We need a 12U desktop two-post open rack for small offices, shop counters and home studios. These customers have a few switches, patch panels and audio boxes, no room for a cabinet, and they work sitting right in front of the gear, so they should be able to read the panels from the chair. Expect about 4,000 a year. It lives indoors and takes up to 50 kg of equipment, up to 290 mm deep, loaded from the bottom up. The rack may be at most 330 mm deep on the desk and 2 kg in weight.

It has to follow EIA-310 / IEC 60297: hole columns 465.1 mm apart, at least 450 mm clear between the posts, 44.45 mm units with holes at 6.35, 22.225 and 38.1 mm in each, and 482.6 mm panels. Customers use ordinary M6 cage nuts, which want 9.5 mm square holes in a wall of 1.2 to 2.6 mm. They also want to fix cable bars and small side shelves behind the panels with the same nuts, and to tie cables along the posts.

It ships flat in a carton measuring 650 x 150 x 100 mm inside, and the buyer builds it with one cross-head screwdriver. It mustn't tip on a 10 degree slope, whichever way it faces: empty, full, or with just one 10 kg amplifier, 250 mm deep, in the top unit. Give it one earth point for an M5 ring lug, with 0.1 ohm or less to every metal part of the frame.

The designer's answer:

**What the load does to an open frame**

The equipment hangs by its front ears, so its weight acts well behind the posts. The worst case is 50 kg in devices 290 mm deep. That is 490 N, or 245 N a post.

Twelve units take 533.4 mm of post. With the first unit 52 mm up the post and an 8° lean, the load's centre lies 188 mm behind the posts' front corner. The screws at the post's foot are 18 mm behind it. Each corner therefore carries 245 N x 0.170 m = 41.6 N·m, and that joint is the heart of the design.

**Two posts, leaning, in a flat carton**

| Choice | Taken | Alternative | Why it loses |
|---|---|---|---|
| Frame | two posts on a base open at the rear | four posts | two more posts at about 0.48 kg each make 2.9 kg |
| Delivery | five pieces, screwed together | welded frame | 503 mm wide, against a 150 mm carton |
| Posture | 8° back | upright | corner moment falls to 31 N·m, but the panels don't turn up towards a seated reader |
| | | 15° back | the lone amplifier tips it at about 6°; curing that takes rails some 30 mm longer, nearly all the depth allowed |
| Sheet | 1.5 mm steel | 2 mm | about 2.5 kg |
| Bracing | one bar at the foot | a second bar on top | even a plain 30 mm strip, with the post length to hold it, makes about 2.2 kg |

The rails are 290 mm long. At 250 mm the lone amplifier would tip the rack at about 8°.

**Posts that are rack and beam at once**

Each post is a G section: a 24.5 mm front flange, a 37 mm web, a 12 mm return and a leg running back to 54 mm. Two flanges in a 500 mm frame leave 451 mm clear. The return carries the leg inboard, 4 mm clear of the side rail's top flange, and the leg gives cable bars and shelves a second hole column.

Flange and leg each have 36 square holes. They are punched at 9.6 mm, and 0.08 mm of powder on each face brings them to 9.44 mm. Six pairs of 25 x 6 mm slots in the web take cable ties. The weakest row, where slots and squares coincide, has a section modulus of about 670 mm³. At most 39 N·m there gives 58 MPa in plain bending, against a yield of 235 MPa.

**The corner: two cones and a heel**

Two M5 screws, 24 mm apart, join post and rail. Alone they would carry 41.6 / 0.024 = 1.73 kN each in shear. I estimate that the countersunk hole bears 2.6 kN, still to be tested. Countersunk heads centre the sheets without play, so the lean doesn't depend on friction in a clearance hole.

The post's rear leg ends in a heel, cut to the lean so that it stands flat on the rail's floor. It takes weight off the screws and resists twisting of the open rail. Both are left bare where they meet, so steel stands on steel. Under powder the heel would have to be cut 0.16 mm short, and would carry only where the two coats filled that gap.

**Side rails: strong where the flange must stop**

A rail has a 42 mm wall, a 28.5 mm floor with a 7 mm lip, and an 8 mm top flange. The flange has to stop behind the post, just where bending is high. It runs out on a slant into an R15 scoop, which avoids a sharp notch.

The rear foot carries 245 x 161 / 253 = 156 N, so the scoop sees 156 N x 0.2365 m = 37 N·m. On about 560 mm³ that is 66 MPa in plain bending. The section is open and lopsided, so I estimate 150 MPa with twist, to be tested. In 1.2 mm sheet that would rise to about 190 MPa, past my limit of two thirds of yield.

**A cross bar that fits one way up**

The bar is 51 mm tall and lies on the posts' front flanges, ending 0.5 mm below the first unit. Two screws at each end set the column spacing and square the posts. Its long edges fold back for stiffness. The upper fold is 450.4 mm long and fits between the posts; the lower one is 443 mm and passes between the rails' lips. Upside down, the long fold hits the lips and the screws can't be started.

**Making 4,000 a year**

Press dies for pieces nearly 600 mm long don't pay at this volume. One sheet and one bend radius serve all five pieces.

| Piece | Material | Process | What it asks of the shape |
|---|---|---|---|
| Posts, 2 | S235, 1.5 mm, black powder | turret punch, nuts pressed in flat, three bends, coat with the heel and the nuts' threads masked | holes clear of the bends; nut centres at least 7.3 mm from edges |
| Side rails, 2 | same | laser, three bends, countersinks in a jig that seats on the floor, earth nut pressed into the left rail, coat with the heel's place, countersinks, earth pad and earth nut's thread masked | both screw holes on one flat; a slanted run-out for the flange |
| Cross bar | same | laser, two bends, countersinks, coat with these masked | reliefs at the folds' ends |

A post has 88 holes in a few repeated shapes, which suits punching. Its thirteen unit ticks are struck on the same machine, and white ink fills them after the coat. The rails and bar have few holes and curved outlines, which suits the laser.

**Bought parts and the earth path**

- Eight M5 x 8 countersunk screws with cross recess, and eight clinch nuts. The screws stand 2.7 mm beyond the nuts.
- Four self-adhesive rubber feet, 22 mm across.
- For the earth lead, a ninth clinch nut under a bare pad in the left rail, a toothed washer and an M5 x 6 pan-head screw with cross recess. A stud and nut would need an 8 mm spanner. The screw goes in with the lead: under a 1 mm lug its tip stays 1.1 mm above the desk, without one only 0.1 mm. An M5 x 8 would stand on the desk either way.

The countersinks stay bare and the screw heads are serrated below. This locks the screws and carries the earth bond through every joint.

**Order of assembly**

1. The factory presses in the nuts.
2. Stick two feet under each rail.
3. Lower each post into its rail and start two screws through the wall.
4. Screw the cross bar to the left side, long fold up, then bring in the right side.
5. Tighten all eight screws in turn on a flat surface, and screw the earth lead to the left rail, with the toothed washer under its lug.

**Check against the brief**

| Target | Verdict |
|---|---|
| EIA-310, 12U | met: columns 465.1 mm, opening 450.8 mm coated, squares 9.44 mm in a coated wall of 1.66 mm (1.2 to 2.6 allowed); 482.6 mm panels fit on the 500 mm face |
| 50 kg, 290 mm deep | to be tested |
| Depth 330 mm | met: 293 mm |
| Mass 2 kg | to be weighed: posts 0.96, rails 0.52, cross bar 0.38, coat and fittings 0.06 add up to 1.92 kg at nominal sheet thickness, with little to spare; sheet above about 1.56 mm would break the limit, so the sheet order has to cap the thickness |
| Carton | met: longest piece 585 mm; the pieces stack to about 108 x 63 mm |
| 10° slope | met by calculation: empty about 19°, full about 20°, lone amplifier about 12° |
| Cable bars, shelves, ties | met: rear hole columns and web slots |
| One screwdriver | met: the frame's eight screws and the earth screw all have a cross recess |
| 0.1 ohm | to be tested on every piece |
| Indoor use | powder coat and zinc plating protect the rest; the bare contact faces have to be checked for rust |
| Readable from a chair | 8° lean, to be tested with users |
| 4,000 a year | no press dies needed, but the machine time for 20,000 folded pieces a year has still to be worked out |

**Weak spots**

- **Sideways push.** With loose device ears, I estimate that the posts of a loaded rack take a permanent set from about 135 N at the top unit. Posts in 2 mm sheet would help but bring the rack to about 2.2 kg. The instructions say to carry it by its base and to tighten the screws in every device's ears, so that the panels brace the posts. The loaded rack has to be tested that way with a push and a lift at the top; if the posts take a set, the second bar must come, with a new tipping sum and the buyer's leave for about 2.2 kg. The model that follows doesn't have that bar, and this test holds up its release.
- **The heel depends on the rail's bend.** If it carries nothing, I estimate 202 MPa in the rail at 50 kg. That is below yield but past my two-thirds limit. Heel and floor meet as bare steel, which takes the coat's thickness out of the fit but costs masking at both corners. The bend can stray by more than two coats, so the rail's countersinks are cut after folding, in a jig that seats on its floor. Any gap still left has to be gauged, and the load test must include the widest. If a gap can leave the heel idle, the jig must hold a closer fit or the rail must be made stronger before release.
- **Deep or heavy devices belong at the bottom.** Anything deeper than 290 mm needs rear support.

design.py (build123d, millimetres) builds the pieces and their assembly, and ends with product, the parts list, where each made piece names the folder of its shop programs. Its other words: bodies: what moves as one, the first standing still; joins: how the copies of a body hold; order: each copy with the way it comes from, and how far; carries: the load of its use; yearly: how many are made in a year; spec: the ratings, loads, sizes and flows of such a product.

FILE: design.py
"""12U desktop two-post open rack: five folded steel pieces, eight screws in clinch nuts, four feet, an earth screw."""
from math import cos, radians, sin, tan

from build123d import *


# Sheet, the same for all five pieces
MATERIAL = "mild steel S235"
T = 1.5  # thickness
BEND_R = 1.5
BEND_OUT = BEND_R + T
CORNER_R = 2

# Mounting face to EIA-310 / IEC 60297, for M6 cage nuts
U = 44.45
UNITS = 12
COLUMNS = 465.1
SQUARE = 9.6  # the standard's 9.5, with room for 0.08 of powder on each face
SQUARES_IN_U = (6.35, 22.225, 38.1)

# Post: a G section of front flange, outer web, return and rear leg
LEAN = 8
SLOPE = tan(radians(LEAN))
WIDTH = 500  # over the posts' webs
POST_TOP = 588
FLANGE_W = 24.5  # leaves 451 between the posts
WEB_W = 37
RETURN_W = 12
POST_DEPTH = 54
POST_CORNER_R = 3
FIRST_U = 52
COLUMN_X = (WIDTH - COLUMNS) / 2
LEG_COLUMN_Y = 47
SQUARE_Z = [FIRST_U + n * U + z for n in range(UNITS) for z in SQUARES_IN_U]
# Unit ticks are read by the white ink that fills them after the coat; ink and numbers are left off
TICK_L, TICK_W, TICK_DEPTH, TICK_X = 8, 1, 0.2, 8.6  # struck short of the bend
TICK_Z = [FIRST_U + n * U for n in range(UNITS + 1)]
SLOT_L, SLOT_W = 25, 6  # cable-tie slots
SLOT_Y = (11, 26)
SLOT_FIRST, SLOT_PITCH, SLOT_PAIRS = 96, 90, 6
SLOT_Z = [SLOT_FIRST + n * SLOT_PITCH for n in range(SLOT_PAIRS)]
# The lower end clears the side rail's bend. The leg's heel stands flat on the rail's floor, both bare steel there:
# it takes the weight off the screws and keeps the rail from twisting
TOE_Z, RETURN_Z, HEEL_Y = 3.5, 8, 40
FLOOR_Z = T / cos(radians(LEAN))
POST_END = [(0, TOE_Z), (BEND_OUT, TOE_Z), (WEB_W - BEND_OUT, RETURN_Z), (WEB_W + BEND_R, RETURN_Z),
            *[(y, FLOOR_Z + y * SLOPE) for y in (HEEL_Y, POST_DEPTH)]]

# Side rail: top flange, wall, floor and lip
RAIL_L, RAIL_H, RAIL_W = 290, 42, 28.5
TOP_FLANGE_W, RAIL_LIP = 8, 7
RAIL_SETBACK = 2  # behind the posts' front face
WALL_TOP = RAIL_H - BEND_OUT  # where the top bend begins
# The top flange ends at the rail's greatest moment, so it runs out on a slant into a shallow scoop
RUN_OUT_Y = (45.5, 55, 70)  # where the slant enters the bend, leaves it, and meets the flange's edge
NOSE_EDGE = [(WALL_TOP * SLOPE, RAIL_H, CORNER_R), (24, RAIL_H, 15), (41, WALL_TOP - T, 15)]  # y, z, radius

# Cross bar
BAR_H = 51
BAR_Z = 0.5
BAR_FOLD = 10  # the lower fold is as deep as the upper one
# The upper fold just fits between the posts; the lower one is shorter, to pass the rails' lips.
# Upside down, the long fold meets the lips and the screws cannot be started
FOLD_GAP = 0.3  # to each post
BAR_FOLDS = {1: WIDTH - 2 * (FLANGE_W + FOLD_GAP), -1: 443}  # lengths: 1 upper, -1 lower
RELIEF_W, RELIEF_DEPTH = T, BEND_OUT + T / 2  # notch at the end of a fold

# Frame screws: countersunk M5 x 8 in self-clinching nuts. The cones centre the sheets without play, which fixes
# the lean and squares the posts. The heads are serrated below and the countersinks bare, which locks the screws
# and bonds all five pieces
THREAD, PITCH, CLEAR_D = 5, 0.8, 6
SCREW_L = 8
HEAD_D, HEAD_RIM = 8, 0.3  # small 90 degree head, whose countersink leaves a third of the sheet
RECESS_L, RECESS_W, RECESS_DEPTH = 4.4, 1, 2  # cross recess
NUT_D, NUT_H, SHANK_D, SHANK_L = 8.7, 2, 6.4, 0.9
# The upper screws stand 1.5 diameters from the edges
FRONT_SCREW_X, FRONT_SCREW_Z = 17, (14, 44)  # on the post's flange
SIDE_SCREW_Y, SIDE_SCREW_Z = 16, (10.5, 34.5)  # on the rail's wall
WEB_NUTS = [Vector(RAIL_SETBACK + SIDE_SCREW_Y, z).rotate(Axis.Z, LEAN) for z in SIDE_SCREW_Z]
BAR_HOLES = [(side * (WIDTH / 2 - FRONT_SCREW_X), z - BAR_Z - BAR_H / 2) for side in (-1, 1) for z in FRONT_SCREW_Z]

# Earth point for an M5 ring lug: clinch nut under a bare pad in the left rail, toothed washer and pan-head screw.
# The screw goes in with the lead, whose lug lifts its tip further off the desk; the lug is not drawn
EARTH_X, EARTH_Y = 16, 240
EARTH_SCREW_L, PAN_D, PAN_H = 6, 9.5, 3.7
WASHER_D, WASHER_BORE, WASHER_T = 10, 5.3, 0.6
WASHER_TEETH, TOOTH_GAP, TOOTH_L = 10, 0.8, 1.2

# Self-adhesive rubber feet
FOOT_D, FOOT_TIP_D, FOOT_H = 22, 18.5, 4
FOOT_Y = (25, RAIL_L - 12)  # one close to the post's heel, one at the rail's very end

# Rated load: devices to 290 deep, spread over all units and fitted from the bottom up; deeper ones need rear support
RATED_KG, DEVICE_DEPTH = 50, 290
RATED_N = round(RATED_KG * 9.81)
LOAD_AT = Vector(0, DEVICE_DEPTH / 2, FIRST_U + UNITS * U / 2).rotate(Axis.X, -LEAN) + Vector(0, 0, FOOT_H)


def folded_section(plane, *midline):
    """The section of a sheet that is folded along a mid-line."""
    with BuildSketch(plane) as section:
        with BuildLine():
            FilletPolyline(*midline, radius=BEND_R + T / 2)
        trace(line_width=T)
    return section.sketch


def make_left_post():
    """Origin at the outer front corner; x inward, y to the rear, z up the post."""
    m = T / 2
    with BuildPart() as post:
        extrude(folded_section(Plane.XY, (FLANGE_W, m), (m, m), (m, WEB_W - m),
                               (RETURN_W - m, WEB_W - m), (RETURN_W - m, POST_DEPTH)), POST_TOP)
        top = post.faces().sort_by(Axis.Z)[-1].edges()
        fillet([top.sort_by(Axis.X)[-1], top.sort_by(Axis.Y)[-1]], POST_CORNER_R)
        # Lower end, cut to the lean
        with BuildSketch(Plane.YZ):
            Polygon((0, 0), (POST_DEPTH, 0), *reversed(POST_END), align=None)
        extrude(amount=FLANGE_W, mode=Mode.SUBTRACT)
        # Front flange: holes for cage nuts and clinch nuts
        with BuildSketch(Plane.XZ):
            with Locations([(COLUMN_X, z) for z in SQUARE_Z]):
                Rectangle(SQUARE, SQUARE)
            with Locations([(FRONT_SCREW_X, z) for z in FRONT_SCREW_Z]):
                Circle(SHANK_D / 2)
        extrude(amount=-T, mode=Mode.SUBTRACT)
        # Rear leg: holes for cage nuts. Web: cable-tie slots, holes for clinch nuts
        with BuildSketch(Plane.YZ):
            with Locations([(LEG_COLUMN_Y, z) for z in SQUARE_Z]):
                Rectangle(SQUARE, SQUARE)
            with Locations([(y, z) for y in SLOT_Y for z in SLOT_Z]):
                SlotOverall(SLOT_L, SLOT_W, rotation=90)
            with Locations(WEB_NUTS):
                Circle(SHANK_D / 2)
        extrude(amount=RETURN_W, mode=Mode.SUBTRACT)
        # Unit ticks
        with BuildSketch(Plane.XZ):
            with Locations([(TICK_X, z) for z in TICK_Z]):
                Rectangle(TICK_L, TICK_W)
        extrude(amount=-TICK_DEPTH, mode=Mode.SUBTRACT)
    return post.part


def make_right_post():
    return mirror(make_left_post(), Plane.YZ)


def side_rail():
    """Left hand. Origin at the outer front corner of the underside; x inward, y to the rear."""
    m = T / 2
    bend_in, bend_out, full_width = RUN_OUT_Y
    with BuildPart() as rail:
        extrude(folded_section(Plane.XZ, (TOP_FLANGE_W, RAIL_H - m), (m, RAIL_H - m), (m, m),
                               (RAIL_W - m, m), (RAIL_W - m, RAIL_LIP)), RAIL_L, dir=(0, 1, 0))
        # Beside the post the wall stays flat; its edge follows the lean and dips into the scoop
        with Locations((0, 0, BEND_OUT)):
            Box(TOP_FLANGE_W, bend_in, RAIL_H, align=Align.MIN, mode=Mode.SUBTRACT)
        with BuildSketch(Plane.YZ):
            with BuildLine():
                FilletPolyline((0, BEND_OUT), *[corner[:2] for corner in NOSE_EDGE], (bend_in, WALL_TOP),
                               radius=[corner[2] for corner in NOSE_EDGE])
                Polyline((bend_in, WALL_TOP), (bend_in, BEND_OUT), (0, BEND_OUT))
            make_face()
        extrude(amount=T)
        # The slant winds through the bend and crosses the flange
        bend_axis = Vector(BEND_OUT, bend_in, WALL_TOP)
        with BuildSketch(Plane.XZ.shift_origin((BEND_OUT, 0, WALL_TOP)).offset(-bend_in)) as quarter:
            Rectangle(BEND_OUT + T, BEND_OUT + T, align=(Align.MAX, Align.MIN))
        add(Solid.extrude_linear_with_rotation(quarter.sketch.face(), bend_axis, (0, bend_out - bend_in, 0), 90),
            mode=Mode.SUBTRACT)
        with BuildSketch(Plane.XY.offset(WALL_TOP)):
            Polygon((BEND_OUT, bend_in), (TOP_FLANGE_W, bend_in), (TOP_FLANGE_W, full_width), (BEND_OUT, bend_out),
                    align=None)
        extrude(amount=BEND_OUT, mode=Mode.SUBTRACT)
        # Free corners of the lip and the top flange
        lip = rail.edges().filter_by(Axis.X).filter_by_position(Axis.Z, RAIL_LIP - m, RAIL_LIP + m)
        flange = rail.edges().filter_by_position(Axis.X, TOP_FLANGE_W - m, TOP_FLANGE_W + m).sort_by(Axis.Y)[-1]
        fillet([*lip, flange], CORNER_R)
        with Locations([Location((0, SIDE_SCREW_Y, z), (0, -90, 0)) for z in SIDE_SCREW_Z]):
            CounterSinkHole(CLEAR_D / 2, HEAD_D / 2, T, 90)
    return rail.part


def make_left_rail():
    with BuildPart() as rail:
        add(side_rail())
        with Locations((EARTH_X, EARTH_Y, T)):
            Hole(SHANK_D / 2, T)
    return rail.part


def make_right_rail():
    return mirror(side_rail(), Plane.YZ)


def make_cross_bar():
    """Origin in the middle of the face's rear side, which lies on the posts."""
    m = T / 2
    with BuildPart() as bar:
        for side, length in BAR_FOLDS.items():
            edge = side * (BAR_H / 2 - m)
            extrude(folded_section(Plane.YZ, (BAR_FOLD - T, edge), (-m, edge), (-m, 0)), length / 2, both=True)
        fillet(bar.edges().filter_by(Axis.Z).group_by(Axis.Y)[-1], CORNER_R)
        # Flat ends with the screw holes, parted from the folds by reliefs
        with BuildSketch(Plane.XZ) as ends:
            Rectangle(WIDTH, BAR_H)
            for side, length in BAR_FOLDS.items():
                with Locations((0, side * BAR_H / 2)):
                    Rectangle(length, BAR_H, mode=Mode.SUBTRACT)
                    with GridLocations(length + RELIEF_W, 0, 2, 1):
                        SlotOverall(2 * RELIEF_DEPTH, RELIEF_W, rotation=90, mode=Mode.SUBTRACT)
            rows = ends.vertices().group_by(Axis.Y)
            fillet(rows[0] + rows[-1], CORNER_R)
        extrude(amount=T)
        with Locations(Plane.XZ.offset(T)), Locations(BAR_HOLES):
            CounterSinkHole(CLEAR_D / 2, HEAD_D / 2, T, 90)
    return bar.part


def make_frame_screw():
    """Origin where the head's cone meets the sheet's face."""
    tip = HEAD_RIM - SCREW_L
    with BuildPart() as screw:
        with BuildSketch(Plane.XZ):
            Polygon((0, HEAD_RIM), (0, tip), (THREAD / 2, tip), (THREAD / 2, (THREAD - HEAD_D) / 2),
                    (HEAD_D / 2, 0), (HEAD_D / 2, HEAD_RIM), align=None)
        revolve(axis=Axis.Z)
        chamfer(screw.edges().group_by(Axis.Z)[0], THREAD / 10)
        for plane in (Plane.XZ, Plane.YZ):
            with BuildSketch(plane), Locations((0, HEAD_RIM - RECESS_DEPTH / 2)):
                Trapezoid(RECESS_L, RECESS_DEPTH, 55, rotation=180)
            extrude(amount=RECESS_W / 2, both=True, mode=Mode.SUBTRACT)
    return screw.part


def make_clinch_nut():
    """Origin in the shoulder that bears on the sheet."""
    with BuildPart() as nut:
        Cylinder(NUT_D / 2, NUT_H, align=(Align.CENTER, Align.CENTER, Align.MIN))
        Cylinder(SHANK_D / 2, SHANK_L, align=(Align.CENTER, Align.CENTER, Align.MAX))
        Hole(THREAD / 2)
    return nut.part


def make_toothed_washer():
    """DIN 6798 A, pressed flat."""
    with BuildPart() as washer:
        with BuildSketch():
            Circle(WASHER_D / 2)
            Circle(WASHER_BORE / 2, mode=Mode.SUBTRACT)
            with PolarLocations(WASHER_D / 2, WASHER_TEETH):
                Rectangle(2 * TOOTH_L, TOOTH_GAP, mode=Mode.SUBTRACT)
        extrude(amount=WASHER_T)
    return washer.part


def make_earth_screw():
    """Origin under the pan head."""
    with BuildPart() as screw:
        Cylinder(PAN_D / 2, PAN_H, align=(Align.CENTER, Align.CENTER, Align.MIN))
        fillet(screw.edges().group_by(Axis.Z)[-1], PAN_H / 2)
        Cylinder(THREAD / 2, EARTH_SCREW_L, align=(Align.CENTER, Align.CENTER, Align.MAX))
        chamfer(screw.edges().group_by(Axis.Z)[0], THREAD / 10)
        for plane in (Plane.XZ, Plane.YZ):
            with BuildSketch(plane), Locations((0, PAN_H - RECESS_DEPTH / 2)):
                Trapezoid(RECESS_L, RECESS_DEPTH, 55, rotation=180)
            extrude(amount=RECESS_W / 2, both=True, mode=Mode.SUBTRACT)
    return screw.part


def make_foot():
    """Origin in the adhesive face."""
    with BuildPart() as foot:
        Cone(FOOT_TIP_D / 2, FOOT_D / 2, FOOT_H, align=(Align.CENTER, Align.CENTER, Align.MAX))
    return foot.part


if __name__ == "__main__":
    screw, nut, foot = make_frame_screw(), make_clinch_nut(), make_foot()
    base = Location((0, RAIL_SETBACK, FOOT_H))
    leaning = Location((0, 0, FOOT_H), (-LEAN, 0, 0))
    wall_x = WIDTH / 2 + T
    side_screws = [base * Location((side * wall_x, SIDE_SCREW_Y, z), (0, side * 90, 0))
                   for side in (-1, 1) for z in SIDE_SCREW_Z]
    front_screws = [leaning * Location((side * (WIDTH / 2 - FRONT_SCREW_X), -T, z), (90, 0, 0))
                    for side in (-1, 1) for z in FRONT_SCREW_Z]
    behind_both_sheets = Location((0, 0, -2 * T), (180, 0, 0))
    feet = [base * Location((side * (wall_x - RAIL_W / 2), y, 0)) for side in (-1, 1) for y in FOOT_Y]
    earth = base * Location((EARTH_X - wall_x, EARTH_Y, 0))
    nuts = [*[place * behind_both_sheets for place in side_screws + front_screws],
            earth * Location((0, 0, 0), (180, 0, 0))]
    assembly = Compound(children=[
        base * Location((-wall_x, 0, 0)) * make_left_rail(),  # Left rail-1
        base * Location((wall_x, 0, 0)) * make_right_rail(),  # Right rail-1
        leaning * Location((-WIDTH / 2, 0, 0)) * make_left_post(),  # Left post-1
        leaning * Location((WIDTH / 2, 0, 0)) * make_right_post(),  # Right post-1
        leaning * Location((0, 0, BAR_Z + BAR_H / 2)) * make_cross_bar(),  # Cross bar-1
        *[place * screw for place in side_screws + front_screws],  # Frame screw
        *[place * nut for place in nuts],  # Clinch nut
        *[place * foot for place in feet],  # Foot
        earth * Location((0, 0, T)) * make_toothed_washer(),  # Toothed washer-1
        earth * Location((0, 0, T + WASHER_T)) * make_earth_screw(),  # Earth screw-1
    ])

STEEL = {"material": MATERIAL, "finish": "#454645 paint"}  # the paint is a black powder coat
UP_THE_POST = [0, sin(radians(LEAN)), cos(radians(LEAN))]
OFF_THE_FACE = [0, -cos(radians(LEAN)), sin(radians(LEAN))]
POSTS = ["Left post-1", "Right post-1"]


def nutted_post(hand, side, web, flange):
    # The nuts are pressed into the flat blank, where the anvil has room; folds and coat follow
    return {"group": f"{hand} upright", "steps": [
        {"put": [f"{hand} post-1"]},
        {"put": [f"Clinch nut-{n}" for n in web], "from": [-side, 0, 0], "travel": 30},
        {"put": [f"Clinch nut-{n}" for n in flange], "from": [-v for v in OFF_THE_FACE], "travel": 60}]}


def side_frame(hand, rail, side, a, b):
    """One rail with its feet, its post and the two screws through its wall."""
    return {"group": f"{hand} side", "steps": [
        {"put": [rail]},
        {"put": [f"Foot-{a}", f"Foot-{b}"], "from": [0, 0, -1], "travel": 10},
        {"put": [f"@{hand} upright"], "from": UP_THE_POST, "travel": 60},
        {"put": [f"Frame screw-{a}", f"Frame screw-{b}"], "from": [side, 0, 0], "travel": 15}]}


product = {
    "name": "12U desktop two-post open rack",
    "yearly": 4000,
    "pieces": {
        "Left rail": {"folder": "left_rail", **STEEL},
        "Right rail": {"folder": "right_rail", **STEEL},
        "Left post": {"folder": "left_post", **STEEL},
        "Right post": {"folder": "right_post", **STEEL},
        "Cross bar": {"folder": "cross_bar", **STEEL},
        "Frame screw": {"bought": f"countersunk screw M{THREAD}x{SCREW_L} 8.8, small head {HEAD_D} serrated below, "
                                  "cross recess, black zinc plated",
                        "material": "bolt steel 23MnB4", "finish": "blackened steel",
                        "threads": [{"male": True, "d": THREAD, "pitch": PITCH,
                                     "from": [0, 0, -T], "to": [0, 0, HEAD_RIM - SCREW_L]}]},
        "Clinch nut": {"bought": f"CLINCH M{THREAD}", "finish": "zinc steel"},
        "Foot": {"bought": f"FOOT {FOOT_D}x{FOOT_H}", "finish": "black rubber"},
        "Toothed washer": {"bought": f"toothed lock washer DIN 6798 A {WASHER_BORE}", "material": "spring steel",
                           "finish": "zinc steel"},
        "Earth screw": {"bought": f"pan head screw ISO 7045 M{THREAD}x{EARTH_SCREW_L}, cross recess, zinc plated",
                        "material": "bolt steel 23MnB4", "finish": "zinc steel",
                        "threads": [{"male": True, "d": THREAD, "pitch": PITCH,
                                     "from": [0, 0, 0], "to": [0, 0, -EARTH_SCREW_L]}]},
    },
    "bodies": {"frame": ["Cross bar-1"]},
    "joins": [*[[f"Foot-{n}", "Left rail-1", "glue"] for n in (1, 2)],
              *[[f"Foot-{n}", "Right rail-1", "glue"] for n in (3, 4)],
              # Clinched: the sheet flows into a groove and a knurl on the shank
              *[[f"Clinch nut-{n}", "Left post-1", "press"] for n in (1, 2, 5, 6)],
              *[[f"Clinch nut-{n}", "Right post-1", "press"] for n in (3, 4, 7, 8)],
              ["Clinch nut-9", "Left rail-1", "press"]],
    "order": [
        nutted_post("Left", -1, (1, 2), (5, 6)),
        nutted_post("Right", 1, (3, 4), (7, 8)),
        {"group": "Earthed rail", "steps": [
            {"put": ["Left rail-1"]},
            {"put": ["Clinch nut-9"], "from": [0, 0, -1], "travel": 15}]},
        side_frame("Left", "@Earthed rail", -1, 1, 2),
        side_frame("Right", "Right rail-1", 1, 3, 4),
        {"put": ["@Left side"]},
        {"put": ["Cross bar-1"], "from": OFF_THE_FACE, "travel": 30},
        {"put": ["Frame screw-5", "Frame screw-6"], "from": OFF_THE_FACE, "travel": 15},
        {"put": ["@Right side"], "from": [0, 1, 0], "travel": 40},
        {"put": ["Frame screw-7", "Frame screw-8"], "from": OFF_THE_FACE, "travel": 15},
        {"put": ["Toothed washer-1"], "from": [0, 0, 1], "travel": 45},
        {"put": ["Earth screw-1"], "from": [0, 0, 1], "travel": 45},
    ],
    "carries": [{"on": POSTS, "newtons": RATED_N}],
    "spec": {"size": [503, 293, 586], "grams": 1920, "rated_kg": RATED_KG,
             "mates": [[post, "rack 19 posts"] for post in POSTS],
             # Devices hang on the kit's cage nuts; neither is drawn, and their weight acts on the posts
             "loads": [{"on": post, "newtons": RATED_N / 2, "way": [0, 0, -1],
                        "at": [side * COLUMNS / 2, LOAD_AT.Y, LOAD_AT.Z]} for post, side in zip(POSTS, (-1, 1))]},
}
